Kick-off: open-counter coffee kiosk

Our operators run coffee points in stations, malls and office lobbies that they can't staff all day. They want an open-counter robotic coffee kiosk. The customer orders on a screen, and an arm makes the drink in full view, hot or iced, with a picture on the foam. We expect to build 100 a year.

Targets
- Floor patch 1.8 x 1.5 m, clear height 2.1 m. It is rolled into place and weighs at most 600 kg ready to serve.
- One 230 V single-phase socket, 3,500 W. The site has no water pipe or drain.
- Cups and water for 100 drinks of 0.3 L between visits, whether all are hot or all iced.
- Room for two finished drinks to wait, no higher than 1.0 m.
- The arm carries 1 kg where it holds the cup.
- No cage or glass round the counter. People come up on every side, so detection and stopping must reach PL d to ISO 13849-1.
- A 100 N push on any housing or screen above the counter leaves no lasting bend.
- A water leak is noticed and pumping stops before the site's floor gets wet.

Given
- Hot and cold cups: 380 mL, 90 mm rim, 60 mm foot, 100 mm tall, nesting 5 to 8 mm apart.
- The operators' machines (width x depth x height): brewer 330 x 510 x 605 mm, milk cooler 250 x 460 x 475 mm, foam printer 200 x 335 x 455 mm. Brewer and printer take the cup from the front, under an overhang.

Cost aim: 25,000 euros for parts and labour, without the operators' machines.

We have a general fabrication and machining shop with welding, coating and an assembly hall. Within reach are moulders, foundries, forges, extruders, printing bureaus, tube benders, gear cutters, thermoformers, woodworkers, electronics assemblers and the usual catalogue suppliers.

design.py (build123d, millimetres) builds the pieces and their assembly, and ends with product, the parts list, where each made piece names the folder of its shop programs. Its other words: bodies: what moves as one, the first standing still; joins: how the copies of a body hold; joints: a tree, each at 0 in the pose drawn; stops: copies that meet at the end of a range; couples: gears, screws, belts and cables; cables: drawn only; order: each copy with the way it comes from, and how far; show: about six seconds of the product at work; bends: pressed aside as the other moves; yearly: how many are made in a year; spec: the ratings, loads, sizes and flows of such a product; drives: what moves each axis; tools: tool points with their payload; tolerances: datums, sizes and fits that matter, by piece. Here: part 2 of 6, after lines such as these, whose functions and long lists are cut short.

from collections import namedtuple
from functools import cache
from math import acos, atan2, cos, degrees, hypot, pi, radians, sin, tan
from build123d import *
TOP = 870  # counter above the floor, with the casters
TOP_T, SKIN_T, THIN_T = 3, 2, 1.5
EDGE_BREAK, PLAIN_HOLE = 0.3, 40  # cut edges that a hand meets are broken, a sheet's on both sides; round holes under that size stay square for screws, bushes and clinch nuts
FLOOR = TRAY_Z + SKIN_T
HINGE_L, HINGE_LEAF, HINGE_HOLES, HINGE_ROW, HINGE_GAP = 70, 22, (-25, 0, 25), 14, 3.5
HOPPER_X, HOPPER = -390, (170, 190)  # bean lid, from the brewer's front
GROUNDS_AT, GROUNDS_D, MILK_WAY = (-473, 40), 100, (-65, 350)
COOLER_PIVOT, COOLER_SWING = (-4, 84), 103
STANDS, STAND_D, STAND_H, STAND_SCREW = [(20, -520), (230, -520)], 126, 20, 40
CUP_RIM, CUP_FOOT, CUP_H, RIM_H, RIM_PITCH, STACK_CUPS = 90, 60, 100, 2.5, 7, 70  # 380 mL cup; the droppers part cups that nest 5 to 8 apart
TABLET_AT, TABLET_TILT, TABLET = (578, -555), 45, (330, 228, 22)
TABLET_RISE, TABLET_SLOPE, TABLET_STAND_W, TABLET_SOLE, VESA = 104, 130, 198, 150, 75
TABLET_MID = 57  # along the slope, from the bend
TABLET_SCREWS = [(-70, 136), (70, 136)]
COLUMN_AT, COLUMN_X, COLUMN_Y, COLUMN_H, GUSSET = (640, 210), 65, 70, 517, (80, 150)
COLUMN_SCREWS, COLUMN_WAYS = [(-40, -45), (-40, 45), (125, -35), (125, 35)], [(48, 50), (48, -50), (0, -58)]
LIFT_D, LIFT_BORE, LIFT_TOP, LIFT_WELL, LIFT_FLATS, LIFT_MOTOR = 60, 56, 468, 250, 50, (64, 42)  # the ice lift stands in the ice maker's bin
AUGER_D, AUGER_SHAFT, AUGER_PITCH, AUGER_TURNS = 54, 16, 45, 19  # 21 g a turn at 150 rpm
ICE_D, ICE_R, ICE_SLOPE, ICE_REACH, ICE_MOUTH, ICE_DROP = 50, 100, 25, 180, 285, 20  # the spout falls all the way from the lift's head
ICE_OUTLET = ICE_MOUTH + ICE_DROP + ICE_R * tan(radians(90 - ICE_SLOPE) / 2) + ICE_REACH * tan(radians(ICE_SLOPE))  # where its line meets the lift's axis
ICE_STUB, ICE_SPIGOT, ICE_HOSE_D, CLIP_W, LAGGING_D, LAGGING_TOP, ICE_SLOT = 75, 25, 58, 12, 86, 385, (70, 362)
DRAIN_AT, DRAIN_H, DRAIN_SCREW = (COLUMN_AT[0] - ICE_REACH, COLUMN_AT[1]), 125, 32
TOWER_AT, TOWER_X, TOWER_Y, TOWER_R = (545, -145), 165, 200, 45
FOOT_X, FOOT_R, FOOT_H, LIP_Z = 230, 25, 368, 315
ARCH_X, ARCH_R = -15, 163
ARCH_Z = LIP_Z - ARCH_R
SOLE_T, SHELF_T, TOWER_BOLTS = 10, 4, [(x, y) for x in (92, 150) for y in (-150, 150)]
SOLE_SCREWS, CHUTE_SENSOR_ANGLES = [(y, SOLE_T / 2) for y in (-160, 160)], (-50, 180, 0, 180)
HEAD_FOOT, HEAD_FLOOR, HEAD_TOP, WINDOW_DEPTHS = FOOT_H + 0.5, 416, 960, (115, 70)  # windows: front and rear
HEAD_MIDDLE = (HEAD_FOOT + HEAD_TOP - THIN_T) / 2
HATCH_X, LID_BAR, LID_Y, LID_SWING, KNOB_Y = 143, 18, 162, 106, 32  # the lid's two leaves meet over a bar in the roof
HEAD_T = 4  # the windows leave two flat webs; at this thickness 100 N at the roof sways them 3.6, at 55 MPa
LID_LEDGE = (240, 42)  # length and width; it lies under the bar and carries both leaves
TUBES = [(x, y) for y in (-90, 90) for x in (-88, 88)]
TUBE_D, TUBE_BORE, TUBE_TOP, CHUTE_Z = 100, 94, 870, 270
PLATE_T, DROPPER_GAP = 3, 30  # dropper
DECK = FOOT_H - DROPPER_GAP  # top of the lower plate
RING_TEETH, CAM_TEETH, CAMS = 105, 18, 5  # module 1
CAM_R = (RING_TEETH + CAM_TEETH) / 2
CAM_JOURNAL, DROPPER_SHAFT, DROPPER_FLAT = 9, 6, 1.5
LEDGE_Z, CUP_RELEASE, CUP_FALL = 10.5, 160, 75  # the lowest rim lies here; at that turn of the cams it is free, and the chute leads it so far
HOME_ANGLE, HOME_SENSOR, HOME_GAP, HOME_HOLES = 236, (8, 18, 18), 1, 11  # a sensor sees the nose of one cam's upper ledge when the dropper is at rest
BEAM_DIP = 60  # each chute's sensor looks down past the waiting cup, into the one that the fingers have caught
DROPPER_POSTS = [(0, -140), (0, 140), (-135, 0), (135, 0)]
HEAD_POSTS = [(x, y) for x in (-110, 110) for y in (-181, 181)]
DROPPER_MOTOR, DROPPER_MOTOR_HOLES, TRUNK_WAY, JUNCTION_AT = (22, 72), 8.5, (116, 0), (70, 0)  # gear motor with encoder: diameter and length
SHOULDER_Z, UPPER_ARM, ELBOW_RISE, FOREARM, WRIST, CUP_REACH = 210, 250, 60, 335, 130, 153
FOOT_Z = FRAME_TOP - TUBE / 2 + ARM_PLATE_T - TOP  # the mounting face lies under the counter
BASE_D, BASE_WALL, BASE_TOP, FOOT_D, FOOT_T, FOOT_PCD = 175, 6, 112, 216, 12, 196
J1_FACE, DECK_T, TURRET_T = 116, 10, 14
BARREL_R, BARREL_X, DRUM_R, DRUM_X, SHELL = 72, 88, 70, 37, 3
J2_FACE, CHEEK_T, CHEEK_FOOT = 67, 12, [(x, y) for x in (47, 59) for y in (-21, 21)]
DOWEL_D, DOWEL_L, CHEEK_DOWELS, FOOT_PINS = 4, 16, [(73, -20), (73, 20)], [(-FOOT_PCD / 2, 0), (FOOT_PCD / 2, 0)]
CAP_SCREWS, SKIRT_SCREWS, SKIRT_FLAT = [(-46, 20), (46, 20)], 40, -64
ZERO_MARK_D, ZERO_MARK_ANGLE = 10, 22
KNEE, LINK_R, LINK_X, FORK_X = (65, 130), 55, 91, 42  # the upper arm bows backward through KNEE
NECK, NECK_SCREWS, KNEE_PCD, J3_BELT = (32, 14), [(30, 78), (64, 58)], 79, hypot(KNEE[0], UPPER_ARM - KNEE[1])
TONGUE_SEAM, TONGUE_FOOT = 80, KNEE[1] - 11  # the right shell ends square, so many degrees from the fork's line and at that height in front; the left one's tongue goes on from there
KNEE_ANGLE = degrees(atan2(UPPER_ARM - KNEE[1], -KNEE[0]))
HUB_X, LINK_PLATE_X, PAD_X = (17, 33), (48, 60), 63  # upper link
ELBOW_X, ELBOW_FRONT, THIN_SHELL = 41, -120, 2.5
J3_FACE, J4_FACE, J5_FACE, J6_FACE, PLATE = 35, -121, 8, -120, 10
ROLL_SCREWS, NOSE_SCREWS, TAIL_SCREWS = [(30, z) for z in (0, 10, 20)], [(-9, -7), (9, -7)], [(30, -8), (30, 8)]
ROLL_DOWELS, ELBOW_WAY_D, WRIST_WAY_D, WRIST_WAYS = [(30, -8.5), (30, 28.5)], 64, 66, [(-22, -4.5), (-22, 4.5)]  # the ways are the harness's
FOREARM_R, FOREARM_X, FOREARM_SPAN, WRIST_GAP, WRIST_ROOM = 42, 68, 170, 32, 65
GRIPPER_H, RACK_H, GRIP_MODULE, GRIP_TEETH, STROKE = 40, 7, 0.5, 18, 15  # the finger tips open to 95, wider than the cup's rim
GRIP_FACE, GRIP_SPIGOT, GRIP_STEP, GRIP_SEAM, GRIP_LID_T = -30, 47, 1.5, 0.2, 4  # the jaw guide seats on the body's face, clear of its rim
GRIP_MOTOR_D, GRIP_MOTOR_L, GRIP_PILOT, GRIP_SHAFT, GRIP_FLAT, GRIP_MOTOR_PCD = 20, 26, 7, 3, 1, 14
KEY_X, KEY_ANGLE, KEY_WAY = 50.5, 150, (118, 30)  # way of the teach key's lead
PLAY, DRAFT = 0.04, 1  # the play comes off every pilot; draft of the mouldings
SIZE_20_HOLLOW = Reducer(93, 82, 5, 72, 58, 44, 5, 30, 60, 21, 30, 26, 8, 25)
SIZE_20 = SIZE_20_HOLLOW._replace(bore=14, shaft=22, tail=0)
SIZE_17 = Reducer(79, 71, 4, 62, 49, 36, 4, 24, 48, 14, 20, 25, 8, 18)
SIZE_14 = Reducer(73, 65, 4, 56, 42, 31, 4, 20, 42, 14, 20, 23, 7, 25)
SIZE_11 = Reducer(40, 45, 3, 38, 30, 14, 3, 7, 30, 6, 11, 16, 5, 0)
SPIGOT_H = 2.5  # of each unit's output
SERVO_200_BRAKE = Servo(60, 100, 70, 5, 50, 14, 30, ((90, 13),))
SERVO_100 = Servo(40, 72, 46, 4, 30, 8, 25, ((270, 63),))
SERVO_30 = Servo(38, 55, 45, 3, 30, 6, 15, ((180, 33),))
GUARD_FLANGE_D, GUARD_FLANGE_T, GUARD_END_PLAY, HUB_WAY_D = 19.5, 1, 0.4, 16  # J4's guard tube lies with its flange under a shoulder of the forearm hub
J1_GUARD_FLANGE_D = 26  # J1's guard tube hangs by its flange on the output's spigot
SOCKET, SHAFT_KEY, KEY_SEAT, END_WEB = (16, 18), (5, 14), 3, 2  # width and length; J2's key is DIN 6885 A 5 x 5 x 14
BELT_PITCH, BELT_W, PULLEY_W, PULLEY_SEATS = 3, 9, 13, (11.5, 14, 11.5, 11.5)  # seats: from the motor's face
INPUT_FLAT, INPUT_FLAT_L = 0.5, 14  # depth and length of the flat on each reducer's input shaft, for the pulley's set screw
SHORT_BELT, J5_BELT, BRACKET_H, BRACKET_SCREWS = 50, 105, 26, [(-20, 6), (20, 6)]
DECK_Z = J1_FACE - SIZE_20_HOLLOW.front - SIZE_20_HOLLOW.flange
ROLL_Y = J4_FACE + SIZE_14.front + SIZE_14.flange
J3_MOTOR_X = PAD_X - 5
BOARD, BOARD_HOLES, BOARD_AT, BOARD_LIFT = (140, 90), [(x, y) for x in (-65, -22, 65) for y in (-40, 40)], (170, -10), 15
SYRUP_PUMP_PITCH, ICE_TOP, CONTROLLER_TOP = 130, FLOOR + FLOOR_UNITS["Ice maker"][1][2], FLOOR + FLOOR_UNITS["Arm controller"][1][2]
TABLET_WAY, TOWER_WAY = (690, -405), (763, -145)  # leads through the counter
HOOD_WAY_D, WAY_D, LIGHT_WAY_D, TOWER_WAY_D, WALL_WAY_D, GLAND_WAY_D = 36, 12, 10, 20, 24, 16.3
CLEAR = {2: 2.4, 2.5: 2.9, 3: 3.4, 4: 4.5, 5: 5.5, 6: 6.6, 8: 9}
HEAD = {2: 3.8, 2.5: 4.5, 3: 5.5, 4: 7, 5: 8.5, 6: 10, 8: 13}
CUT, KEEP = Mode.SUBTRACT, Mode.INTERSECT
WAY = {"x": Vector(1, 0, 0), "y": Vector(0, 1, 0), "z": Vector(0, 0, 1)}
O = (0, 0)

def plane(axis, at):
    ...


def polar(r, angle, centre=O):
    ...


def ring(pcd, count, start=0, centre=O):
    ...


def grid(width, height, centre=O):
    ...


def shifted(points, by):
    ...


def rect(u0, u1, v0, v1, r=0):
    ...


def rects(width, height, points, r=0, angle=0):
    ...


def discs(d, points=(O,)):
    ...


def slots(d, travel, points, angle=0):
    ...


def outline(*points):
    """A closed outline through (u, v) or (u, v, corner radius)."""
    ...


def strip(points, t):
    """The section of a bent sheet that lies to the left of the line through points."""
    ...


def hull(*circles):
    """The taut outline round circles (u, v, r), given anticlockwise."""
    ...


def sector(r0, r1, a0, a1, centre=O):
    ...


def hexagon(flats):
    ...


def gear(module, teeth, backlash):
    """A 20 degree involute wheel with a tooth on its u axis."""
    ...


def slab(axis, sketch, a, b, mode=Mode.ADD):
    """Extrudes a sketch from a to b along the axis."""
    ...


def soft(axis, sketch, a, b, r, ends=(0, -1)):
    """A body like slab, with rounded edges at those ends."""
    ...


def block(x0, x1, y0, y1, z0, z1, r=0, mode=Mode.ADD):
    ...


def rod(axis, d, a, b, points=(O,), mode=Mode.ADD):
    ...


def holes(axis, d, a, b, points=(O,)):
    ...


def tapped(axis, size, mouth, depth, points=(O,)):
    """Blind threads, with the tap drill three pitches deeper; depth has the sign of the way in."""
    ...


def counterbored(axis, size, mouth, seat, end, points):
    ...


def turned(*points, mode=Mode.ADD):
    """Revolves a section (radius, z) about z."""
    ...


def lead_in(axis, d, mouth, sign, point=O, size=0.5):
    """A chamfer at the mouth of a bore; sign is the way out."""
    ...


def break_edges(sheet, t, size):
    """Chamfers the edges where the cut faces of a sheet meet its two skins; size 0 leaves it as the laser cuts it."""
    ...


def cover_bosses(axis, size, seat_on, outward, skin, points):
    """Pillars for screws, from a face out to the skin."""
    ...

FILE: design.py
def make_bean_hopper():
    """Two bins, each with a lid and a grip."""
    lids = [(HOPPER_X + side * (HOPPER[0] / 4 + 0.5), 0) for side in (-1, 1)]
    with BuildPart() as p:
        slab("z", rects(*[v - 10 for v in HOPPER], [(HOPPER_X, 0)], 15), 546, 588)
        for lid in lids:
            add(soft("z", rects(HOPPER[0] / 2 - 1, HOPPER[1], [lid], 16), 588, 600, 4, [-1]))
        slab("z", slots(40, 90, lids, 90), 600, 605)
    return p.part


def make_milk_cooler():
    with BuildPart() as p:
        add(soft("z", rect(-460, 0, -125, 125, 10), 10, 472, 6, [-1]))
        rod("z", 26, 0, 10, grid(410, 210, (-230, 0)))  # feet
        block(-400, 1, -80, 88, 80, 380, mode=CUT)
        block(-7, 1, -88, 88, 80, 380, mode=CUT)
        holes("z", 4.1, 70, 390, [COOLER_PIVOT])
        holes("y", 10, -126, 0, [MILK_WAY])
    return p.part


def make_cooler_door():
    with BuildPart() as p:
        block(-7, -1, -87, COOLER_PIVOT[1], 81, 379)
        rod("z", 6, 80.1, 379.9, [COOLER_PIVOT])
        rod("z", 4, 71, 389, [COOLER_PIVOT])
    return p.part


def make_grounds_chute():
    """It hangs in the counter by its flange, and ends over the bin."""
    r, foot = GROUNDS_D / 2, FLOOR + 330 - TOP
    with BuildPart() as p:
        turned((r - 2, foot), (r, foot), (r, 0), (r + 5, 0), (r + 5, 2), (r - 2, 2))
    return p.part


def make_milk_bottle():
    with BuildPart() as p:
        turned((0, 0), (48, 0, 6), (48, 170, 20), (20, 205), (20, 225), (0, 225))
    return p.part


# ================================================================ stands, tablet and ice spout
def make_cup_stand():
    with BuildPart() as p:
        r = STAND_D / 2
        turned((6, 0), (r - 1, 0), (r, 1), (r, STAND_H - 2), (r - 2, STAND_H), (r - 10, STAND_H), (r - 18, STAND_H - 4), (6, STAND_H - 4))
        tapped("z", 5, 0, 9, ring(2 * STAND_SCREW, 2))
    return p.part


def make_stand_sensor():
    with BuildPart() as p:
        rod("z", 12, -45, 0)
    return p.part


def make_sensor_nut():
    with BuildPart() as p:
        slab("z", hexagon(17), -4, 0)
        holes("z", 12, -4, 0)
    return p.part


def cup_wall():
    return [(CUP_FOOT / 2, RIM_H - CUP_H), (CUP_RIM / 2 - 2.7, 0)]


def make_cup():
    """The underside of the rim is at z = 0."""
    with BuildPart() as p:
        (r0, z0), (r1, _) = cup_wall()
        floor = z0 + RIM_PITCH  # the next cup of a stack stands on it
        turned((0, floor - 1), (r0 - 0.3, floor - 1), (r0 - 0.8, z0), *cup_wall(), (CUP_RIM / 2, 0), (CUP_RIM / 2, RIM_H), (r1 - 0.5, RIM_H), (r0 + 0.2, floor), (0, floor))
    return p.part


@cache
def make_cup_stack():
    with BuildPart() as p:
        (r0, z0), (r1, _) = cup_wall()
        rims = [(r, k * RIM_PITCH + z) for k in range(STACK_CUPS) for r, z in ((r1, 0), (CUP_RIM / 2, 0), (CUP_RIM / 2, RIM_H), (r1, RIM_H))][:-1]
        top = rims[-1][1]
        turned((0, z0), (r0, z0), *rims, (r1 - 0.6, top), (r0, top - CUP_H + 6), (0, top - CUP_H + 6))
    return p.part


TABLET_BACK = Pos(0, *polar(TABLET_MID, TABLET_TILT, (0, TABLET_RISE))) * Rot(X=TABLET_TILT)


def make_tablet_stand(edge=EDGE_BREAK):
    with BuildPart() as p:
        line = [polar(TABLET_SLOPE, TABLET_TILT, (0, TABLET_RISE)), (0, TABLET_RISE, 6), (0, 0, 27), (TABLET_SOLE, 0)]
        slab("x", strip(line, TOP_T), -TABLET_STAND_W / 2, TABLET_STAND_W / 2)
        holes("z", CLEAR[5], 0, TOP_T, TABLET_SCREWS)
        with Locations(TABLET_BACK):
            with GridLocations(VESA, VESA, 2, 2):  # VESA 75
                Cylinder(CLEAR[4] / 2, 4 * TOP_T, mode=CUT)
        break_edges(p.part, TOP_T, edge)
    return p.part


def make_tablet():
    with BuildPart() as p:
        w, h, t = TABLET
        add(soft("z", rects(w, h, [O], 10), t - 12, t, 3))
        block(-95, 95, -50, 70, 0, t - 12, 12)
        block(-w / 2 + 21, w / 2 - 39, -h / 2 + 27, h / 2 - 27, t - 1, t, mode=CUT)
        slab("z", discs(8, [(w / 2 - 22, y) for y in range(-64, 65, 32)]), t - 0.4, t, CUT)  # touch keys
        holes("z", 4, 0, 9, grid(VESA, VESA))
    return p.part


def make_tablet_screen():
    with BuildPart() as p:
        w, h, t = TABLET
        block(-w / 2 + 22, w / 2 - 40, -h / 2 + 28, h / 2 - 28, t - 1, t)
    return p.part


def make_ice_column(edge=EDGE_BREAK):
    with BuildPart() as p:
        x, y, r = COLUMN_X, COLUMN_Y, 2 * THIN_T
        slab("z", strip([(x, y), (-x, y, r), (-x, -y, r), (x, -y)], THIN_T), TOP_T, COLUMN_H - SKIN_T)
        slab("x", slots(ICE_SLOT[0], 200, [(0, ICE_SLOT[1] + ICE_SLOT[0] / 2 + 100)], 90), -x - 1, -x + 5, CUT)  # for the ice spout
        break_edges(p.part, THIN_T, edge)
    return p.part


def make_column_gusset():
    with BuildPart() as p:
        slab("y", outline(O, (GUSSET[0], 0), (GUSSET[0], 7), (3, GUSSET[1]), (0, GUSSET[1])), -THIN_T / 2, THIN_T / 2)
    return p.part


COLUMN_SCREW, ICE_BUTTON = (0, COLUMN_H - 30), (42, 250)


def make_column_side(edge=EDGE_BREAK):
    with BuildPart() as p:
        slab("x", rect(THIN_T - COLUMN_Y, COLUMN_Y - THIN_T, TOP_T, COLUMN_H - SKIN_T - 3), COLUMN_X - THIN_T, COLUMN_X)
        holes("x", CLEAR[5], 0, COLUMN_X, [COLUMN_SCREW])
        holes("x", 16.2, 0, COLUMN_X, [ICE_BUTTON])
        break_edges(p.part, THIN_T, edge)
    return p.part


def make_column_sole():
    with BuildPart() as p:
        block(-COLUMN_X - 4, COLUMN_X + GUSSET[0] + 4, -COLUMN_Y - 4, COLUMN_Y + 4, 0, TOP_T, 4)
        holes("z", LAGGING_D + 2, 0, TOP_T)
        holes("z", CLEAR[6], 0, TOP_T, COLUMN_SCREWS)
        holes("z", WAY_D + 6, 0, TOP_T, COLUMN_WAYS)  # wider than the bushes under them
    return p.part


def make_column_cap():
    """One lip takes the screw, the other shuts the slot over the ice tube."""
    with BuildPart() as p:
        x, r = COLUMN_X - THIN_T, 2 * SKIN_T
        slab("y", strip([(x, COLUMN_H - 45), (x, COLUMN_H, r), (-COLUMN_X - SKIN_T - 2, COLUMN_H, r), (-COLUMN_X - SKIN_T - 2, LIFT_TOP)], SKIN_T), -COLUMN_Y + 3, COLUMN_Y - 3)
        holes("x", CLEAR[5], 0, COLUMN_X, [COLUMN_SCREW])
    return p.part


def make_weld_nut():
    with BuildPart() as p:
        rod("z", 15.5, 0, 2.5)
        slab("z", hexagon(8), 2.5, 7)
        holes("z", 5, 0, 7)
    return p.part


LIFT_FOOT = ICE_TOP - LIFT_WELL - TOP
STUB = Plane((0, 0, ICE_OUTLET), x_dir=(-sin(radians(ICE_SLOPE)), 0, cos(radians(ICE_SLOPE))), z_dir=(-cos(radians(ICE_SLOPE)), 0, -sin(radians(ICE_SLOPE)))).location


def lift_foot(play=0):
    with BuildSketch() as s:
        Circle((LIFT_D + play) / 2)
        Rectangle(LIFT_FLATS + play, 2 * LIFT_D, mode=KEEP)
    return s.sketch


def make_ice_lift():
    """Tube, outlet and gear motor. Flats on its foot key it in the bin; with the column's cap off it lifts out for cleaning."""
    bore = ICE_D - 2 * THIN_T
    with BuildPart() as stub:
        turned((0, 0), (ICE_D / 2, 0), (ICE_D / 2, ICE_STUB), (bore / 2 - 0.1, ICE_STUB), (bore / 2 - 0.1, ICE_STUB + ICE_SPIGOT), (0, ICE_STUB + ICE_SPIGOT))
        holes("z", bore - 2 * THIN_T, 0, ICE_STUB + ICE_SPIGOT)
    with BuildPart() as p:
        slab("z", lift_foot(), LIFT_FOOT, LIFT_FOOT + 15)
        rod("z", LIFT_D, LIFT_FOOT + 15, LIFT_TOP + 5)
        add(soft("z", discs(LIFT_MOTOR[0]), LIFT_TOP + 5, LIFT_TOP + LIFT_MOTOR[1], 4, [-1]))
        add(STUB * stub.part)
        with Locations(STUB):
            Cylinder(bore / 2 - THIN_T, ICE_STUB, align=(Align.CENTER, Align.CENTER, Align.MIN), mode=CUT)
        holes("z", LIFT_BORE, LIFT_FOOT + 20, LIFT_TOP)
        holes("z", AUGER_SHAFT + 0.1, LIFT_FOOT + 5, LIFT_TOP + 25)
        block(-LIFT_D, -10, -LIFT_D, LIFT_D, LIFT_FOOT + 25, LIFT_FOOT + 115, mode=CUT)  # open to the bin
    return p.part


def make_ice_auger():
    """Turning clockwise it lifts the nuggets; after each dose it runs back, and leaves the tube empty."""
    r, start = AUGER_D / 2, LIFT_FOOT + 24
    with BuildPart() as flight:
        with BuildLine():
            Helix(AUGER_PITCH, AUGER_PITCH * AUGER_TURNS, r)
        with BuildSketch(Plane.XZ):
            add(rect(AUGER_SHAFT / 2 - 1, r, 0, 2))
        sweep(is_frenet=True)
    with BuildPart() as p:
        rod("z", AUGER_SHAFT, LIFT_FOOT + 5.1, LIFT_TOP + 24.9)
        add(Pos(Z=start) * Rot(Z=90) * flight.part)
    return p.part


ICE_RUN = ICE_REACH / cos(radians(ICE_SLOPE)) - ICE_R * tan(radians(90 - ICE_SLOPE) / 2) - ICE_STUB


def make_ice_tube():
    """It slides over the lift's spigot, and holds no ice between drinks."""
    with BuildPart() as p:
        with BuildLine(Plane.XZ):
            FilletPolyline(polar(ICE_STUB, 180 + ICE_SLOPE, (0, ICE_OUTLET)), (-ICE_REACH, ICE_OUTLET - ICE_REACH * tan(radians(ICE_SLOPE))), (-ICE_REACH, ICE_MOUTH), radius=ICE_R)
        with BuildSketch(Plane(STUB).offset(ICE_STUB)):
            Circle(ICE_D / 2)
            Circle(ICE_D / 2 - THIN_T, mode=CUT)
        sweep()
    return p.part


def make_ice_lagging():
    """It keeps the lift from sweating."""
    with BuildPart() as p:
        rod("z", LAGGING_D, ICE_TOP + 2 - TOP, LAGGING_TOP)
        holes("z", LIFT_D, ICE_TOP - TOP, LAGGING_TOP)
    return p.part


def make_ice_sensor():
    """A ring of light beams under the spout's mouth; the dose is counted only while ice falls through it."""
    r = ICE_D / 2
    with BuildPart() as p:
        turned((r, -12), (r + 10, -12, 2), (r + 10, 2), (r + 3, 2), (r + 3, 18), (r - 0.02, 18), (r - 0.02, 0), (r - 1, 0), (r - 1, -2), (r, -2))
    return p.part


def make_ice_hose():
    """It seals the joint between the lift's outlet and the spout, and keeps the spout on."""
    with BuildPart() as p:
        rod("z", ICE_HOSE_D, -ICE_SPIGOT, ICE_SPIGOT)
        holes("z", ICE_D - 0.04, -ICE_SPIGOT, ICE_SPIGOT)  # stretched over both ends
    return p.part


def make_hose_clip():
    with BuildPart() as p:
        rod("z", ICE_HOSE_D + 1.2, -CLIP_W / 2, CLIP_W / 2)
        rod("y", 10, -12, 12, [(ICE_HOSE_D / 2 + 5, 0)])
        holes("z", ICE_HOSE_D - 0.04, -CLIP_W, CLIP_W)
    return p.part


def make_ice_button():
    with BuildPart() as p:
        add(soft("z", discs(26), 0, 10, 4, [-1]))
        rod("z", 16, -24, 0)
    return p.part


def make_drain_cup():
    with BuildPart() as p:
        turned((8, 0), (49, 0), (50, 1), (50, DRAIN_H - 14), (60, DRAIN_H - 14), (60, DRAIN_H), (52, DRAIN_H), (52, DRAIN_H - 3), (46, DRAIN_H - 3), (46, 36), (13, 22), (8, 22))
        tapped("z", 5, 0, 15, ring(2 * DRAIN_SCREW, 2))
    return p.part


def make_hose_tail():
    with BuildPart() as p:
        rod("z", 16, -32, 14)
        slab("z", hexagon(22), -8, 0)
        holes("z", 11, -32, 14)
    return p.part


def make_drain_grid():
    with BuildPart() as p:
        rod("z", 103, 0, PLATE_T)
        holes("z", 22, 0, PLATE_T)  # for a finger
        for (x, y), travel in (((30, 0), 20), ((0, 19), 66), ((0, 33), 44)):
            slab("z", slots(8, travel, [(x, y), (-x, -y)]), 0, PLATE_T, CUT)
    return p.part


# ================================================================ cup tower
def tower_corners(right, right_r, inset=0):
    x, y, r = TOWER_X - inset, TOWER_Y - inset, TOWER_R - inset
    return [(-x, -y, r), (right - inset, -y, right_r - inset), (right - inset, y, right_r - inset), (-x, y, r)]


def make_tower_foot():
    with BuildPart() as p:
        slab("z", strip([(-TOWER_X, -0.1), *tower_corners(FOOT_X, FOOT_R), (-TOWER_X, 0.1)], THIN_T), 0, FOOT_H - SHELF_T)
        block(-TOWER_X - 5, ARCH_X, -TOWER_Y - 5, TOWER_Y + 5, 0, LIP_Z, mode=CUT)
        holes("y", 2 * ARCH_R, -TOWER_Y - 5, TOWER_Y + 5, [(ARCH_X, ARCH_Z)])
        holes("x", CLEAR[4], FOOT_X - 5, FOOT_X + 5, SOLE_SCREWS)
    return p.part


def make_tower_liner():
    with BuildPart() as p:
        centre, outer = (ARCH_X, ARCH_Z), ARCH_R + THIN_T
        slab("y", sector(ARCH_R, outer, -65, 90, centre), -TOWER_Y, TOWER_Y)
        block(-TOWER_X, ARCH_X, -TOWER_Y, TOWER_Y, LIP_Z, LIP_Z + THIN_T)
        slab("z", outline(*tower_corners(FOOT_X, FOOT_R, THIN_T)), -5, FOOT_H, KEEP)
        holes("z", TUBE_D + 18, LIP_Z - 1, LIP_Z + 5, [t for t in TUBES if t[0] < 0])
        for x, y in TUBES[1::2]:  # windows for the right-hand chutes
            slab("y", sector(ARCH_R - 5, outer + 5, 18, 76, centre), y - TUBE_D / 2 - 2, y + TUBE_D / 2 + 2, CUT)
    return p.part


def make_tower_sole():
    with BuildPart() as p:
        slab("z", outline(*tower_corners(FOOT_X, FOOT_R, THIN_T)), 0, SOLE_T)
        block(-TOWER_X, 78, -TOWER_Y, TOWER_Y, 0, SOLE_T, mode=CUT)
        holes("z", 8, 0, SOLE_T, TOWER_BOLTS)
        tapped("x", 4, FOOT_X - THIN_T, -8, SOLE_SCREWS)
        slab("z", slots(WAY_D + 4, 20, [(TOWER_WAY[0] - TOWER_AT[0] + 10, 0)]), 0, SOLE_T, CUT)  # way of the trunk lead
    return p.part


def make_tower_shelf(edge=EDGE_BREAK):
    with BuildPart() as p:
        slab("z", outline(*tower_corners(FOOT_X, FOOT_R)), -SHELF_T, 0)
        block(-159, 159, -170, 170, -SHELF_T, 0, 30, CUT)
        holes("z", 4, -SHELF_T, 0, HEAD_POSTS)
        break_edges(p.part, SHELF_T, edge)
    return p.part


def head_skin(depth=0, back=0):
    """The outer face of the head's right half, or the layer so deep under it, with its edges set back so far."""
    half = (HEAD_TOP - THIN_T - HEAD_FOOT) / 2 - back
    with BuildPart() as body:
        slab("z", outline(*tower_corners(TOWER_X, TOWER_R)), -half, half)
        block(-FOOT_X, back, -TOWER_Y, TOWER_Y, -half, half, mode=CUT)
        with BuildSketch(plane("x", 0)):
            for side, window in zip((-1, 1), WINDOW_DEPTHS):
                with Locations((side * (TOWER_Y - THIN_T / 2), 0)):
                    Ellipse(window + back, HEAD_MIDDLE - HEAD_FLOOR - THIN_T + back)
        extrude(amount=FOOT_X, mode=CUT)
    skin = Shell([f for f in body.faces() if f.geom_type in (GeomType.PLANE, GeomType.CYLINDER) and abs(f.normal_at().Z) < 0.5 and f.normal_at().X > -0.5])
    corners = [Vector(v) for v in skin.vertices()]
    return Shell([f for f in Solid.thicken(skin, -depth).faces() if all(Vector(v) not in corners for v in f.vertices())]) if depth else skin


def make_tower_head(edge=EDGE_BREAK):
    """The right half, about its middle; the left one is the same piece upside down."""
    with BuildPart() as p:
        if edge:  # the cut face and its two chamfers are lofted from rim to rim
            layers = [head_skin(0, edge), head_skin(edge), head_skin(HEAD_T - edge), head_skin(HEAD_T, edge)]
            rims = [Wire([e for e in layer.edges() if sum(e in f.edges() for f in layer.faces()) == 1]) for layer in layers]
            add(Solid(Shell([*layers[0].faces(), *Shell.make_loft(rims, ruled=True).faces(), *layers[-1].faces()])))
        else:
            add(Solid.thicken(head_skin(), -HEAD_T))
    return p.part


def make_lid_ledge():
    length, width = LID_LEDGE
    with BuildPart() as p:
        block(-length / 2, length / 2, -width / 2, width / 2, -PLATE_T, 0, 4)
    return p.part


def make_head_floor():
    with BuildPart() as p:
        slab("z", outline(*tower_corners(TOWER_X, TOWER_R, HEAD_T)), 0, THIN_T)
        holes("z", TUBE_D + 2, 0, THIN_T, TUBES)
        for tube in TUBES:  # a dropper's motor stands up through the floor, between the tubes
            angle = cam_angles(tube)[0]
            slab("z", slots(DROPPER_MOTOR[0] + 3, 20, [polar(CAM_R - 10, angle, tube)], angle), 0, THIN_T, CUT)
        holes("z", CLEAR[5], 0, THIN_T, HEAD_POSTS)
        holes("z", WALL_WAY_D, 0, THIN_T, [JUNCTION_AT])  # way of the light bars' leads
    return p.part


def make_head_roof(edge=EDGE_BREAK):
    with BuildPart() as p:
        slab("z", outline(*tower_corners(TOWER_X, TOWER_R)), -THIN_T, 0)
        for side in (-1, 1):
            block(-HATCH_X, HATCH_X, *sorted((side * LID_BAR / 2, side * (LID_Y + 3.3))), -THIN_T, 0, 12, CUT)
            holes("z", CLEAR[4], -THIN_T, 0, [(x, side * (LID_Y + HINGE_ROW)) for x in HINGE_HOLES])
        break_edges(p.part, THIN_T, edge)
    return p.part


def make_tower_lid(edge=EDGE_BREAK):
    """The rear leaf; the front one is the same piece turned half round."""
    with BuildPart() as p:
        block(1.5 - HATCH_X, HATCH_X - 1.5, LID_BAR / 2 + 1.5, LID_Y - 3.3, -THIN_T, 0, 11)
        holes("z", CLEAR[4], -THIN_T, 0, [(x, LID_Y - HINGE_ROW) for x in HINGE_HOLES] + [(0, KNOB_Y)])
        break_edges(p.part, THIN_T, edge)
    return p.part


def make_light_bar():
    with BuildPart() as p:
        block(-6, 6, -140, 140, 0, 8)
    return p.part


def clear_tube(length):
    with BuildPart() as p:
        rod("z", TUBE_D, 0, length)
        holes("z", TUBE_BORE, 0, length)
    return p.part


def make_cup_tube():
    return clear_tube(TUBE_TOP - FOOT_H - PLATE_T)


def make_cup_chute():
    return clear_tube(DECK - PLATE_T - CHUTE_Z)


def make_junction_box():
    with BuildPart() as p:
        block(-20, 20, -16, 16, 0, 32, 4)
    return p.part


def make_chute_sensor():
    """Its lens lies in the slanted face under the chute's edge. It sees 170 far: the floor of a caught cup is 150 away, the counter 300."""
    r = TUBE_D / 2
    with BuildPart() as p:
        slab("y", outline((r - 2, 22), (r - 2, -3), (r + 12, -3 - 14 / tan(radians(BEAM_DIP)), 1), (r + 12, 22, 2)), -8, 8)
        holes("z", TUBE_D, -12, 22)
    return p.part


HOME_X = CAM_R - CUP_RIM / 2 + 2 + HOME_GAP + HOME_SENSOR[0] / 2


def make_home_sensor():
    with BuildPart() as p:
        slab("z", rects(*HOME_SENSOR[:2], [O], 1), 0, HOME_SENSOR[2])
        holes("z", 3, 0, 7, ring(HOME_HOLES, 2, 90))
    return p.part


def cam_angles(tube):
    """The ways from a stack to its cams; the first cam is the driven one."""
    outward, turn = (0 if tube[0] > 0 else 180), (1 if tube[0] * tube[1] > 0 else -1)
    return [outward + turn * (252 + 360 * k / CAMS) for k in range(CAMS)]


CAM_POINTS = [polar(CAM_R, a, t) for t in TUBES for a in cam_angles(t)]
DROPPER_MOTOR_SCREWS = [q for c in CAM_POINTS[::CAMS] for q in ring(2 * DROPPER_MOTOR_HOLES, 2, 0, c)]
HOME_SPOTS = [(polar(HOME_X, turn, c), turn) for t, c in zip(TUBES, CAM_POINTS[CAMS - 1::CAMS]) for turn in [cam_angles(t)[-1] + 180 + HOME_ANGLE]]
HOME_SCREWS = [q for at, turn in HOME_SPOTS for q in ring(HOME_HOLES, 2, turn + 90, at)]


def make_dropper_base():
    with BuildPart() as p:
        block(-150, 150, -161, 161, -PLATE_T, 0, 25)
        holes("z", TUBE_BORE + 3, -PLATE_T, 0, TUBES)
        holes("z", 12.4, -PLATE_T, 0, CAM_POINTS)
        holes("z", CLEAR[4], -PLATE_T, 0, DROPPER_POSTS)
        holes("z", CLEAR[3], -PLATE_T, 0, HOME_SCREWS)
        holes("z", TOWER_WAY_D, -PLATE_T, 0, [O, TRUNK_WAY])
    return p.part


def make_dropper_top():
    with BuildPart() as p:
        slab("z", outline(*tower_corners(TOWER_X, TOWER_R, HEAD_T + 2)), 0, PLATE_T)
        holes("z", TUBE_BORE + 2, 0, PLATE_T, TUBES)
        holes("z", CAM_JOURNAL + 0.4, 0, PLATE_T, CAM_POINTS)
        holes("z", CLEAR[4], 0, PLATE_T, DROPPER_POSTS + HEAD_POSTS)
        holes("z", CLEAR[2.5], 0, PLATE_T, DROPPER_MOTOR_SCREWS)
        holes("z", TOWER_WAY_D, 0, PLATE_T, [O, TRUNK_WAY])
    return p.part


def make_ring_gear():
    with BuildPart() as p:
        slab("z", gear(1, RING_TEETH, 0.15), 0.05, 7.5)
        rod("z", TUBE_BORE + 2.5, 0.3 - PLATE_T, 0.05)
        holes("z", CUP_RIM + 3, -PLATE_T, 8)
    return p.part


def d_section(d, flat):
    with BuildSketch() as s:
        Circle(d / 2)
        with Locations((flat, 0)):
            Rectangle(d, d, align=(Align.MIN, Align.CENTER), mode=CUT)
    return s.sketch


CAM_LEDGE, UPPER_LEDGE, CAM_GEAR_H, CAM_HOLLOW = CAM_R - CUP_RIM / 2 + 2, LEDGE_Z + RIM_PITCH - 1, 8, 18
CAM_RAMP = Plane(Pos(0, 0, UPPER_LEDGE - 4.7) * Rot(Z=236) * Rot(Y=-9))  # it enters 1.5 over the lowest rim, and ends 4 lower than that rim's top


def make_dropper_cam():
    """At rest +x points at the stack. The lower ledge carries it; the upper one enters under the second rim, and its sloping underside pushes the lowest cup off."""
    ledge = lambda r, a, b, top: extrude(plane("z", CAM_GEAR_H) * sector(r, CAM_LEDGE, a, b), amount=top - CAM_GEAR_H, dir=WAY["z"], taper=DRAFT)
    with BuildPart() as under:
        turned((10.1, CAM_GEAR_H), (20, CAM_GEAR_H), (20, UPPER_LEDGE), (10.7, UPPER_LEDGE))
        split(bisect_by=CAM_RAMP, keep=Keep.BOTTOM)
    with BuildPart() as hollow:
        extrude(plane("z", UPPER_LEDGE) * sector(12.4, CAM_LEDGE - 2.2, 76, 165), amount=UPPER_LEDGE - CAM_GEAR_H, dir=(0, 0, -1), taper=DRAFT)
        split(bisect_by=CAM_RAMP.offset(2), keep=Keep.TOP)
    with BuildPart() as nose:  # it slopes down to 4.7 over the lower ledge, and lifts a rim that nests close
        slab("x", outline((-7, UPPER_LEDGE + 0.2), (1, UPPER_LEDGE - 1.5), (1, UPPER_LEDGE + 0.2)), 7, CAM_LEDGE + 1)
    with BuildPart() as wedge:
        ledge(8, 64, 236, UPPER_LEDGE)
        add([under.part, hollow.part], mode=CUT)
        add(Rot(Z=236) * nose.part, mode=CUT)
    with BuildPart() as p:
        drafted(12, 0.05, -PLATE_T)
        slab("z", gear(1, CAM_TEETH, 0.15), 0.05, CAM_GEAR_H)
        drafted(11.8, CAM_GEAR_H, DROPPER_GAP - 0.3)
        ledge(5, -117, 57, LEDGE_Z)
        add(wedge.part)
        rod("z", CAM_JOURNAL, UPPER_LEDGE, DROPPER_GAP + 2)
        drafted(8, -PLATE_T, CAM_HOLLOW, mode=CUT)
        extrude(plane("z", CAM_HOLLOW) * d_section(DROPPER_SHAFT + 0.02, DROPPER_FLAT), amount=DROPPER_GAP + 2 - CAM_HOLLOW, dir=WAY["z"], taper=-DRAFT / 2, mode=CUT)  # the motor's flat wedges in here
    return p.part


def make_dropper_motor():
    with BuildPart() as p:
        rod("z", DROPPER_MOTOR[0], -DROPPER_MOTOR[1], 0)
        holes("z", DROPPER_SHAFT + 0.1, -15, 0)
        holes("z", 2.5, -4.5, 0, ring(2 * DROPPER_MOTOR_HOLES, 2))
    return p.part


def make_dropper_motor_shaft():
    with BuildPart() as p:
        rod("z", DROPPER_SHAFT, -14.9, 0.5)
        slab("z", d_section(DROPPER_SHAFT, DROPPER_FLAT), 0.5, DROPPER_GAP + PLATE_T - CAM_HOLLOW)
    return p.part


def spacer(size, flats, length, stud=0):
    with BuildPart() as p:
        slab("z", hexagon(flats), 0, length)
        holes("z", size, length - 10 if stud else 0, length)
        if stud:
            rod("z", size, -stud, 0)
    return p.part


def make_dropper_post():
    return spacer(4, 7, DROPPER_GAP)


def make_head_post():
    return spacer(4, 8, HEAD_FLOOR - FOOT_H - PLATE_T, 7)


def make_board_spacer():
    return spacer(3, 5.5, BOARD_LIFT)


# ================================================================ arm: bought drive parts
def case_holes(r, start=30, centre=O):
    return ring(r.pcd, 4, 45, centre) if r is SIZE_11 else ring(r.pcd, 6, start, centre)


def output_holes(r, start=30, centre=O):
    return ring(r.out_pcd, 4, 45, centre) if r is SIZE_11 else ring(r.out_pcd, 6, start, centre)


def servo_holes(s, turn=0, centre=O):
    return ring(s.pcd, 4, 45 + turn, centre)


def reducer_case(r):
    """Circular spline, outer ring of the crossed-roller bearing and seals. The output face is at z = 0."""
    back = -r.front - r.flange
    with BuildPart() as p:
        rod("z", r.body - PLAY, -r.front, -2)
        slab("z", rects(r.od, r.od, [O], 4) if r is SIZE_11 else discs(r.od), back, -r.front)
        rod("z", r.pilot - PLAY, back - 3, back)
        holes("z", r.out + 0.1, -11.05, 0)
        holes("z", r.out + 4.1, -8.05, -4.95)
        holes("z", r.pilot - 7.9, back, 0)
        holes("z", r.shaft + 0.1, back - 3, 0)
        holes("z", r.screw if r is SIZE_14 else CLEAR[r.screw], back, -r.front, case_holes(r))
    return p.part


def reducer_output(r):
    """Flexspline and inner ring."""
    with BuildPart() as p:
        rod("z", r.out, -11, 0)
        rod("z", r.out + 4, -8, -5)
        rod("z", r.spigot - PLAY, 0, SPIGOT_H)
        rod("z", r.pilot - 8, 0.5 - r.front - r.flange, -11)
        holes("z", r.pilot - 10, -r.front - r.flange, 0.1 - r.front)
        holes("z", r.shaft, -r.front, -11)
        if r.tail:
            holes("z", r.bore, -11, 3)
        if r is SIZE_20:
            holes("z", HEAD[5] + 1.5, -11, 3)  # for the end screw and its key
        holes("z", r.out_screw, -10, 0, output_holes(r))
    return p.part


def wave_generator(r):
    back = -r.front - r.flange
    with BuildPart() as p:
        rod("z", r.pilot - 10.1, back + 0.5, -r.front)
        rod("z", r.shaft, back - (r.tail or 3), -r.front)
        slab("z", discs(r.bore) if r.tail else d_section(r.bore + 0.02, r.bore / 2 - 0.49), back - 30, 0, CUT)
        if r.tail:
            block(r.shaft / 2 - INPUT_FLAT, r.shaft, -r.shaft, r.shaft, back - r.tail, back - r.tail + INPUT_FLAT_L, mode=CUT)
    return p.part


J2_SHAFT_END = HUB_X[0] + SERVO_200_BRAKE.reach - J2_FACE

def make_j2_wave_generator():
    """Keyed to the motor's shaft, and drawn onto its end by a screw."""
    r, key = SIZE_20, SHAFT_KEY[0]
    back = -r.front - r.flange
    with BuildPart() as p:
        rod("z", r.pilot - 10.1, back + 0.5, -r.front)
        rod("z", r.shaft, back - 3, -r.front)
        rod("z", r.shaft - 1, -r.front, J2_SHAFT_END + END_WEB)
        holes("z", r.bore + 0.02, back - 3, J2_SHAFT_END)
        block(0, r.bore / 2 + key - KEY_SEAT + 0.3, -key / 2 - 0.01, key / 2 + 0.01, back - 3, J2_SHAFT_END, mode=CUT)
        holes("z", CLEAR[5], J2_SHAFT_END, 0)
    return p.part


def make_shaft_key():
    s, (width, length) = SERVO_200_BRAKE, SHAFT_KEY
    with BuildPart() as p:
        slab("x", slots(width, length - width, [(0, s.reach - 1 - length / 2)], 90), s.shaft / 2 - KEY_SEAT, s.shaft / 2 - KEY_SEAT + width)
    return p.part


def guard_tube(r, wall):
    """It is pressed into the output up to its flange, and lines the whole hollow shaft, so that the harness meets nothing that turns faster than its joint."""
    collar, outer, end = r.bore / 2 + 0.01, r.bore / 2 - 0.5, -r.front - r.flange - r.tail - 3
    rim, top = J1_GUARD_FLANGE_D / 2, SPIGOT_H + GUARD_FLANGE_T
    with BuildPart() as p:
        turned((outer - wall, end, wall / 3), (outer, end), (outer, -8), (collar, -7.5), (collar, SPIGOT_H), (rim, SPIGOT_H), (rim, top), (outer - wall, top, wall))
    return p.part


def flanged_guard_tube(r, wall):
    """It slides into the output by hand, up to its flange, and the next link shuts it in: no force goes through the reducer's bearing."""
    collar, outer, end = (r.bore - PLAY) / 2, r.bore / 2 - 0.5, -r.front - r.flange - r.tail - 3
    rim, top = GUARD_FLANGE_D / 2, SPIGOT_H + GUARD_FLANGE_T
    with BuildPart() as p:
        turned((outer - wall, end, wall / 3), (outer, end), (outer, -11.5), (collar, -10.5), (collar, SPIGOT_H), (rim, SPIGOT_H), (rim, top), (outer - wall, top, 2 * wall))
    return p.part


def servo_case(s):
    """Stator, bearings, brake and encoder. The mounting face is at z = 0."""
    with BuildPart() as p:
        slab("z", rects(s.frame, s.frame, [O], 3), -s.length, 0)
        slab("z", rects(s.frame / 4, s.frame / 4, grid(s.frame * 0.9, s.frame * 0.9)), -s.length, -7, CUT)  # room for the key
        rod("z", s.pilot - PLAY, 0, 2.5)
        for side, behind in s.sockets:
            rise = 5 if s is SERVO_30 else 11
            slab("z", rects(rise, SOCKET[0], [polar((s.frame + rise) / 2, side)], 0, side), -behind - SOCKET[1] / 2, -behind + SOCKET[1] / 2)
        holes("z", s.shaft + 0.1, -45, 3)
        holes("z", s.frame / 2 + 1, -38, -10)
        holes("z", CLEAR[s.screw] if s.frame == 60 else s.screw, -7, 0, servo_holes(s))
    return p.part


def servo_rotor(s):
    with BuildPart() as p:
        rod("z", s.shaft, -44.9, 3)
        rod("z", s.frame / 2, -37.9, -10.1)
        if s is SERVO_200_BRAKE:
            rod("z", s.shaft, 3, s.reach)
            add(make_shaft_key(), mode=CUT)
            holes("z", 5, s.reach - 12, s.reach)
        else:
            slab("z", d_section(s.shaft, s.shaft / 2 - 0.5), 3, s.reach)
    return p.part


def pulley_r(teeth):
    return teeth * BELT_PITCH / pi / 2 - 0.38


def pulley(teeth, bore, flanged=False):
    """A 3M pulley with a set screw along +x. Only the motor's has flanges, so that the belt slides onto the other from the side."""
    r = pulley_r(teeth)
    with BuildPart() as p:
        rod("z", 2 * r, 0, PULLEY_W)
        holes("z", 1.9, 0, PULLEY_W, ring(2 * r - 0.5, teeth, 180 / teeth))
        if flanged:
            rod("z", 2 * r + 4, 0, 1.5)
            rod("z", 2 * r + 4, PULLEY_W - 1.5, PULLEY_W)
        holes("z", bore + 0.02, 0, PULLEY_W)
        holes("x", 3, 0, r + 1, [(0, PULLEY_W / 2)])
    return p.part


def belt(teeth, distance):
    """From a motor's 24 tooth pulley at the origin to the reducer's along +x."""
    edge = (PULLEY_W - BELT_W) / 2
    with BuildPart() as p:
        slab("z", hull((0, 0, pulley_r(24) + 1.4), (distance, 0, pulley_r(teeth) + 1.4)), edge, edge + BELT_W)
        slab("z", hull((0, 0, pulley_r(24)), (distance, 0, pulley_r(teeth))), edge, edge + BELT_W, CUT)
    return p.part


def make_grip_motor():
    with BuildPart() as p:
        rod("z", GRIP_MOTOR_D, -GRIP_MOTOR_L, 0)
        rod("z", GRIP_PILOT - PLAY, 0, 2)
        holes("z", GRIP_SHAFT + 0.1, -12, 2)
        holes("z", 2, -4.5, 0, ring(GRIP_MOTOR_PCD, 2))
    return p.part


def make_grip_motor_shaft():
    with BuildPart() as p:
        rod("z", GRIP_SHAFT, -11.9, 3)
        slab("z", d_section(GRIP_SHAFT, GRIP_FLAT), 3, GRIPPER_H + GRIP_FACE - 0.3)
    return p.part


def make_wrist_plug():
    with BuildPart() as p:
        rod("z", 8, -4, 0)
        add(soft("z", discs(17), 0, 26, 2, [-1]))
    return p.part


def make_teach_key():
    with BuildPart() as p:
        slab("x", sector(FOREARM_R, FOREARM_R + 1.5, KEY_ANGLE - 15, KEY_ANGLE + 15), WRIST_GAP + 2, WRIST_GAP + 21)
    return p.part


# ================================================================ arm: links and covers
BRACKET_SLOTS = shifted(BRACKET_SCREWS, (0, SHORT_BELT))
CHEEK_X, DOWEL_HOLE = J2_FACE + CHEEK_T, DOWEL_L / 2 + 2  # each joint has a round dowel and a diamond one, which takes up the error in pitch between two jigs


def make_arm_base():
    """The counter's level is z = 0. The turret's skirt continues its wall."""
    r, inner, under = BASE_D / 2, BASE_D / 2 - BASE_WALL, DECK_Z - DECK_T
    seat = SIZE_20_HOLLOW.pilot / 2
    with BuildPart() as p:
        turned((inner, FOOT_Z), (FOOT_D / 2, FOOT_Z), (FOOT_D / 2, FOOT_Z + FOOT_T), (r, FOOT_Z + FOOT_T), (r, BASE_TOP), (inner, BASE_TOP), (inner, DECK_Z),
               (seat + 0.5, DECK_Z), (seat, DECK_Z - 0.5), (seat, under), (inner, under))
        rims = p.edges().filter_by(GeomType.CIRCLE)
        chamfer([e for e in rims if e.radius > r + 1 or not FOOT_Z + 1 < e.arc_center.Z < BASE_TOP - 1], EDGE_BREAK)
        holes("z", CLEAR[8], FOOT_Z, 0, ring(FOOT_PCD, 4, 45))
        holes("z", 5, FOOT_Z, 0, FOOT_PINS)
        holes("z", 5, under, DECK_Z, case_holes(SIZE_20_HOLLOW))
        slab("z", slots(CLEAR[4], 3, BRACKET_SLOTS, 90), under, DECK_Z, CUT)
    return p.part


def make_motor_bracket():
    """It holds a 40 frame motor off the plate of J1 or J4; the belt leaves toward -y."""
    with BuildPart() as p:
        block(-24, 24, -21, 21, 0, 5, 4)
        for side in (-1, 1):
            block(*sorted((side * 15.5, side * 24)), -4, 11.5, 5, BRACKET_H)
        holes("z", SERVO_100.pilot, 0, 5)
        lead_in("z", SERVO_100.pilot, 0, -1)
        holes("z", CLEAR[4], 0, 5, servo_holes(SERVO_100))
        tapped("z", 4, BRACKET_H, -8, BRACKET_SCREWS)
    return p.part


def make_turret_plate():
    r = SIZE_20_HOLLOW
    with BuildPart() as p:
        rod("z", BASE_D - 9, 0, TURRET_T)
        block(-100, SKIRT_FLAT, -100, 100, 0, TURRET_T, mode=CUT)
        holes("z", r.spigot, 0, TURRET_T)
        lead_in("z", r.spigot, 0, -1)
        slab("z", slots(10.5, 50, [(-25, 0)]), 5, TURRET_T, CUT)  # way of the harness
        counterbored("z", 5, TURRET_T, TURRET_T - 6, 0, output_holes(r))
        holes("z", 6, 0, TURRET_T, CHEEK_FOOT)
        holes("z", DOWEL_D, 0, TURRET_T, CHEEK_DOWELS)
        holes("z", 8, 0, TURRET_T, [polar(hypot(*BRACKET_SLOTS[0]), 139)])  # the key for J1's belt tension passes here
        tapped("x", 4, SKIRT_FLAT, 8, [(-SKIRT_SCREWS, TURRET_T / 2), (SKIRT_SCREWS, TURRET_T / 2)])
    return p.part


CHEEK_Z = J1_FACE + TURRET_T - SHOULDER_Z


def make_turret_cheek():
    """About the J2 axis."""
    with BuildPart() as p:
        slab("x", outline((-28, CHEEK_Z), (28, CHEEK_Z), (28, -45, 10), (54, 0, 20), (54, 28, 6), (22, 38, 20), (-22, 38, 20), (-54, 28, 6), (-54, 0, 20), (-28, -45, 10)), J2_FACE, CHEEK_X)
        block(40, J2_FACE, -28, 28, CHEEK_Z, CHEEK_Z + 12)
        holes("z", CLEAR[6], CHEEK_Z, CHEEK_Z + 12, CHEEK_FOOT)
        holes("z", DOWEL_D, CHEEK_Z, CHEEK_Z + DOWEL_HOLE, CHEEK_DOWELS)
        holes("x", SIZE_20.spigot, J2_FACE, CHEEK_X)
        lead_in("x", SIZE_20.spigot, J2_FACE, -1)
        counterbored("x", 5, CHEEK_X, CHEEK_X - 5, J2_FACE, output_holes(SIZE_20))
        holes("x", 4, J2_FACE, CHEEK_X, CAP_SCREWS)
    return p.part


@cache
def turret_skin(wall=0):
    """The right half of the turret, about the J2 axis."""
    low = BASE_TOP + 1 - SHOULDER_Z - wall
    with BuildPart() as shoulder:
        add(soft("z", discs(BASE_D - 2 * wall), low, -52 - wall, 8 - wall, [-1]))
        block(-100, DRUM_X + 1 + wall, -100, 100, -DRUM_R - 4 - wall, 0, mode=CUT)
        block(-100, 0.2 - wall, -100, 100, -110, 0, mode=CUT)
    with BuildPart() as p:
        add(soft("x", discs(2 * (BARREL_R - wall)), DRUM_X + 1 - wall, BARREL_X + 0.5 - wall, 22 - wall, [-1]))
        add(shoulder.part)
    return p.part


def turret_cap():
    with BuildPart() as p:
        add(turret_skin())
        add(turret_skin(THIN_SHELL), mode=CUT)
        block(-1, DRUM_X + 6, -42, 42, -DRUM_R - 12, -50, mode=CUT)  # open under the upper arm's drum
    return p.part


def make_right_turret_cap():
    with BuildPart() as p:
        add(turret_cap())
        cover_bosses("x", 4, CHEEK_X, 1, turret_skin(1), CAP_SCREWS)
        counterbored("x", 4, 100, CHEEK_X + 3, CHEEK_X - 1, CAP_SCREWS)
        with Locations(Rot(X=90 - ZERO_MARK_ANGLE) * Pos(DRUM_X + 8, 0, BARREL_R)):
            Cylinder(ZERO_MARK_D / 2, 2, mode=CUT)  # the shoulder's zero mark
    return p.part


SKIRT_POINTS = [(side * SKIRT_SCREWS, CHEEK_Z - TURRET_T / 2) for side in (-1, 1)]


def make_left_turret_cap():
    with BuildPart() as right:
        add(turret_cap())
        cover_bosses("x", 4, -SKIRT_FLAT, 1, turret_skin(1), SKIRT_POINTS)
        counterbored("x", 4, 100, 3 - SKIRT_FLAT, 50, SKIRT_POINTS)
    with BuildPart() as p:
        add(right.part.mirror(Plane.YZ))
    return p.part


ELBOW = (0, UPPER_ARM)
KNEE_SCREWS = ring(KNEE_PCD, 4, KNEE_ANGLE + 45, KNEE)


def neck_outline(hub_r, neck_r, knee_r):
    with BuildSketch() as s:
        Circle(hub_r)
        add(hull((*NECK, neck_r), (*KNEE, knee_r)))
        fillet([v for v in s.vertices() if abs(hypot(v.X, v.Y) - hub_r) < 0.01 and abs(v.Y) > 0.01], 12)
    return s.sketch


def fork_outline(inset):
    return hull((*KNEE, LINK_R - inset), (*ELBOW, LINK_R - inset))


def make_upper_link():
    """About the J2 axis. It carries the motors and reducers of J2 and J3."""
    neck = neck_outline(50, 27, LINK_R - 7)
    with BuildPart() as web:
        slab("x", neck, HUB_X[1], LINK_PLATE_X[0])
        slab("x", fork_outline(7), HUB_X[1], LINK_PLATE_X[0], KEEP)
    with BuildPart() as p:
        slab("x", neck, *HUB_X)
        add(web.part)
        slab("x", fork_outline(7), *LINK_PLATE_X)
        rod("x", 92, LINK_PLATE_X[1], PAD_X, [KNEE])
        holes("x", SERVO_200_BRAKE.pilot, *HUB_X)
        holes("x", SIZE_20.pilot, HUB_X[1] - 4, HUB_X[1])
        holes("x", 5, *HUB_X, case_holes(SIZE_20) + servo_holes(SERVO_200_BRAKE))
        slab("x", rects(50, 46, [KNEE], 8.5, KNEE_ANGLE), HUB_X[0], J3_MOTOR_X, CUT)
        slab("x", slots(SERVO_100.pilot + 0.2, 3, [KNEE], KNEE_ANGLE), J3_MOTOR_X, PAD_X, CUT)
        slab("x", slots(CLEAR[4], 3, servo_holes(SERVO_100, KNEE_ANGLE, KNEE), KNEE_ANGLE), J3_MOTOR_X, PAD_X, CUT)
        holes("x", SIZE_17.body, *LINK_PLATE_X, [ELBOW])
        holes("x", 4, *LINK_PLATE_X, case_holes(SIZE_17, 30, ELBOW))
        holes("x", 4, *HUB_X, NECK_SCREWS)
        tapped("x", 4, HUB_X[0], 10, KNEE_SCREWS)
        tapped("x", 4, PAD_X, -10, KNEE_SCREWS)
        lead_in("x", SERVO_200_BRAKE.pilot, HUB_X[0], -1)
        lead_in("x", SIZE_20.pilot, HUB_X[1], 1)
        lead_in("x", SIZE_17.body, LINK_PLATE_X[1], 1, ELBOW)
    return p.part


@cache
def neck_skin(wall=0):
    with BuildPart() as p:
        slab("x", neck_outline(DRUM_R - wall, 34 - wall, LINK_R - 1.5 - wall), wall - DRUM_X, DRUM_X - wall)
        rod("x", 2 * (LINK_R - 0.7 - wall), -FORK_X - wall, FORK_X + wall, [KNEE])
    return p.part


def make_right_arm_shell():
    with BuildPart() as p:
        add(neck_skin())
        add(neck_skin(THIN_SHELL), mode=CUT)
        block(-100, 0.1, -100, 150, -100, 320, mode=CUT)
        slab("x", fork_outline(THIN_SHELL + 0.7), -1, FORK_X + 1, CUT)  # it slides over the link
        slab("x", sector(40, 60, KNEE_ANGLE - TONGUE_SEAM, KNEE_ANGLE, KNEE), -1, FORK_X + 1, CUT)
        slab("x", sector(40, 60, KNEE_ANGLE, KNEE_ANGLE + TONGUE_SEAM, KNEE), DRUM_X, FORK_X + 1, CUT)
        block(-1, FORK_X + 1, 0, KNEE[0], TONGUE_FOOT, KNEE[1], mode=CUT)
        holes("x", SIZE_20.od + 5, 0, DRUM_X)
        rod("x", 10, HUB_X[1], DRUM_X, NECK_SCREWS)
        holes("x", CLEAR[4], 0, DRUM_X, NECK_SCREWS)
    return p.part


def make_left_arm_shell():
    with BuildPart() as side:
        block(-100, -0.1, -100, 150, -100, 320)
        slab("x", sector(40, 60, KNEE_ANGLE - TONGUE_SEAM + 1, KNEE_ANGLE + TONGUE_SEAM - 1, KNEE), -1, FORK_X - 2)  # a tongue that shuts the fork's floor
        block(-0.1, 100, -100, 150, -100, TONGUE_FOOT + 1, mode=CUT)
    with BuildPart() as p:
        add(neck_skin())
        add(neck_skin(THIN_SHELL), mode=CUT)
        add(side.part, mode=KEEP)
        holes("x", 112, -DRUM_X, 0)
        rod("x", 11, -DRUM_X, HUB_X[0], NECK_SCREWS)
        counterbored("x", 4, -DRUM_X, HUB_X[0] - 4, HUB_X[0], NECK_SCREWS)
    return p.part


def drafted(d, a, b, points=(O,), mode=Mode.ADD):
    """A moulded pillar that is d across at z = a, and narrows toward b."""
    return extrude(plane("z", a) * discs(d, points), amount=abs(b - a), dir=(0, 0, b - a), taper=DRAFT, mode=mode)


COVER_H, COVER_SEAT, COVER_SCREWS = LINK_X - FORK_X, PAD_X - FORK_X, ring(KNEE_PCD, 4, 45)


def cover_plan(inset):
    return slots(2 * (LINK_R - inset), J3_BELT, [(J3_BELT / 2, 0)])


def cover_body(wall=0):
    with BuildPart() as p:
        extrude(cover_plan(wall), amount=COVER_H - wall, taper=DRAFT)
        fillet(p.faces().sort_by(Axis.Z)[-1].edges(), 22 - wall)
    return p.part


def cover_shell():
    with BuildPart() as room:
        add(cover_body(THIN_SHELL))
        drafted(HEAD[4] + 6, COVER_H, COVER_SEAT, COVER_SCREWS, CUT)
        fillet([e for e in room.edges(Select.NEW) if e.bounding_box().min.Z > COVER_SEAT + 1], THIN_SHELL / 2)  # roots of the screw wells
    with BuildPart() as p:
        add(cover_body())
        add(room.part, mode=CUT)
    return p.part


def make_arm_cover():
    """One on each side of the fork; the knee is at the origin, the elbow along +x, the rim at z = 0."""
    with BuildPart() as p:
        add(cover_shell())
        drafted(HEAD[4] + 2, COVER_H, COVER_SEAT + 3, COVER_SCREWS, CUT)
        holes("z", CLEAR[4], COVER_SEAT, COVER_H, COVER_SCREWS)
    return p.part


def make_cover_back():
    """It closes the left cover toward the elbow."""
    with BuildPart() as p:
        slab("z", cover_plan(THIN_SHELL + 0.1), 0, SHELL)
        holes("z", 2 * LINK_R - 4, 0, SHELL)
        block(-LINK_R, 20, -LINK_R, LINK_R, 0, SHELL, mode=CUT)
        holes("z", ELBOW_WAY_D, 0, SHELL, [(J3_BELT, 0)])
    return p.part


def make_cover_post():
    return spacer(4, 7, HUB_X[0] + PAD_X, 8)


LONG_SCREW = 80
ROLL = (0, ELBOW_RISE)
ROLL_MOTOR = (0, ELBOW_RISE - SHORT_BELT)
ROLL_SLOTS = [(x, ROLL_MOTOR[1] - y) for x, y in BRACKET_SCREWS]
ELBOW_TAIL = 30


def make_elbow_cheek():
    """About the J3 axis."""
    x0, front = J3_FACE - PLATE, ROLL_Y + PLATE
    with BuildPart() as p:
        slab("x", outline((front, -14), (-20, -30, 20), (12, -30, 15), (ELBOW_TAIL, -14), (ELBOW_TAIL, 14), (12, 34, 15), (front, 34)), x0, J3_FACE)
        holes("x", SIZE_17.spigot, x0, J3_FACE)
        lead_in("x", SIZE_17.spigot, J3_FACE, 1)
        counterbored("x", 4, x0, x0 + 4.5, J3_FACE, output_holes(SIZE_17))
        slab("x", slots(20, 10, [(-46, 8)]), x0, J3_FACE, CUT)
        tapped("y", 5, front, 11, ROLL_SCREWS)
        holes("y", DOWEL_D, front, front + DOWEL_HOLE, ROLL_DOWELS)
        tapped("y", 3, ELBOW_TAIL, -7.5, TAIL_SCREWS)
    return p.part


def make_roll_plate():
    span = ("y", ROLL_Y, ROLL_Y + PLATE)
    with BuildPart() as p:
        slab("y", hull((-30, -9, 5), (30, -9, 5), (*ROLL, SIZE_14.od / 2)), *span[1:])
        holes("y", SIZE_14.pilot, *span[1:], [ROLL])
        lead_in("y", SIZE_14.pilot, ROLL_Y, -1, ROLL)
        holes("y", CLEAR[4], *span[1:], case_holes(SIZE_14, 30, ROLL))
        holes("y", CLEAR[5], *span[1:], ROLL_SCREWS)
        holes("y", DOWEL_D, *span[1:], ROLL_DOWELS)
        holes("y", 3, *span[1:], NOSE_SCREWS)
        slab("y", slots(CLEAR[4], 3, ROLL_SLOTS, 90), *span[1:], CUT)
    return p.part


@cache
def elbow_skin(wall=0):
    circles = [(0, 0, 50), (-12, ELBOW_RISE - 2, 44), (-150, ELBOW_RISE + 12, 30), (-150, ELBOW_RISE, 24), (-74, -18, 26)]
    with BuildPart() as p:
        add(soft("x", hull(*[(y, z, r - wall) for y, z, r in circles]), wall - ELBOW_X, ELBOW_X - wall, 16 - wall))
        block(-50, 50, -200, ELBOW_FRONT + wall, -100, 150, mode=CUT)
    return p.part


def elbow_shell(y0, y1):
    with BuildPart() as p:
        add(elbow_skin())
        add(elbow_skin(THIN_SHELL), mode=CUT)
        holes("x", SIZE_17.body + 2, 0, 50)
        holes("x", ELBOW_WAY_D, -50, 0)
        block(-50, 50, y0, y1, -100, 150, mode=KEEP)
    return p.part


def make_elbow_nose():
    with BuildPart() as p:
        add(elbow_shell(-200, -0.1))
        holes("y", SIZE_14.body + 2, -130, ROLL_Y, [ROLL])
        cover_bosses("y", 3, ROLL_Y, -1, elbow_skin(1), NOSE_SCREWS)
        counterbored("y", 3, -130, ROLL_Y - 3, ROLL_Y + 1, NOSE_SCREWS)
        holes("y", 5, -130, ROLL_Y, ROLL_SLOTS)  # the key for J4's belt tension passes here
    return p.part


def make_elbow_cap():
    with BuildPart() as p:
        add(elbow_shell(0.1, 100))
        cover_bosses("y", 3, ELBOW_TAIL, 1, elbow_skin(1), TAIL_SCREWS)
        holes("x", SIZE_17.body + 2, J3_FACE + 1, 50)
        counterbored("y", 3, 60, ELBOW_TAIL + 4, ELBOW_TAIL - 1, TAIL_SCREWS)
    return p.part
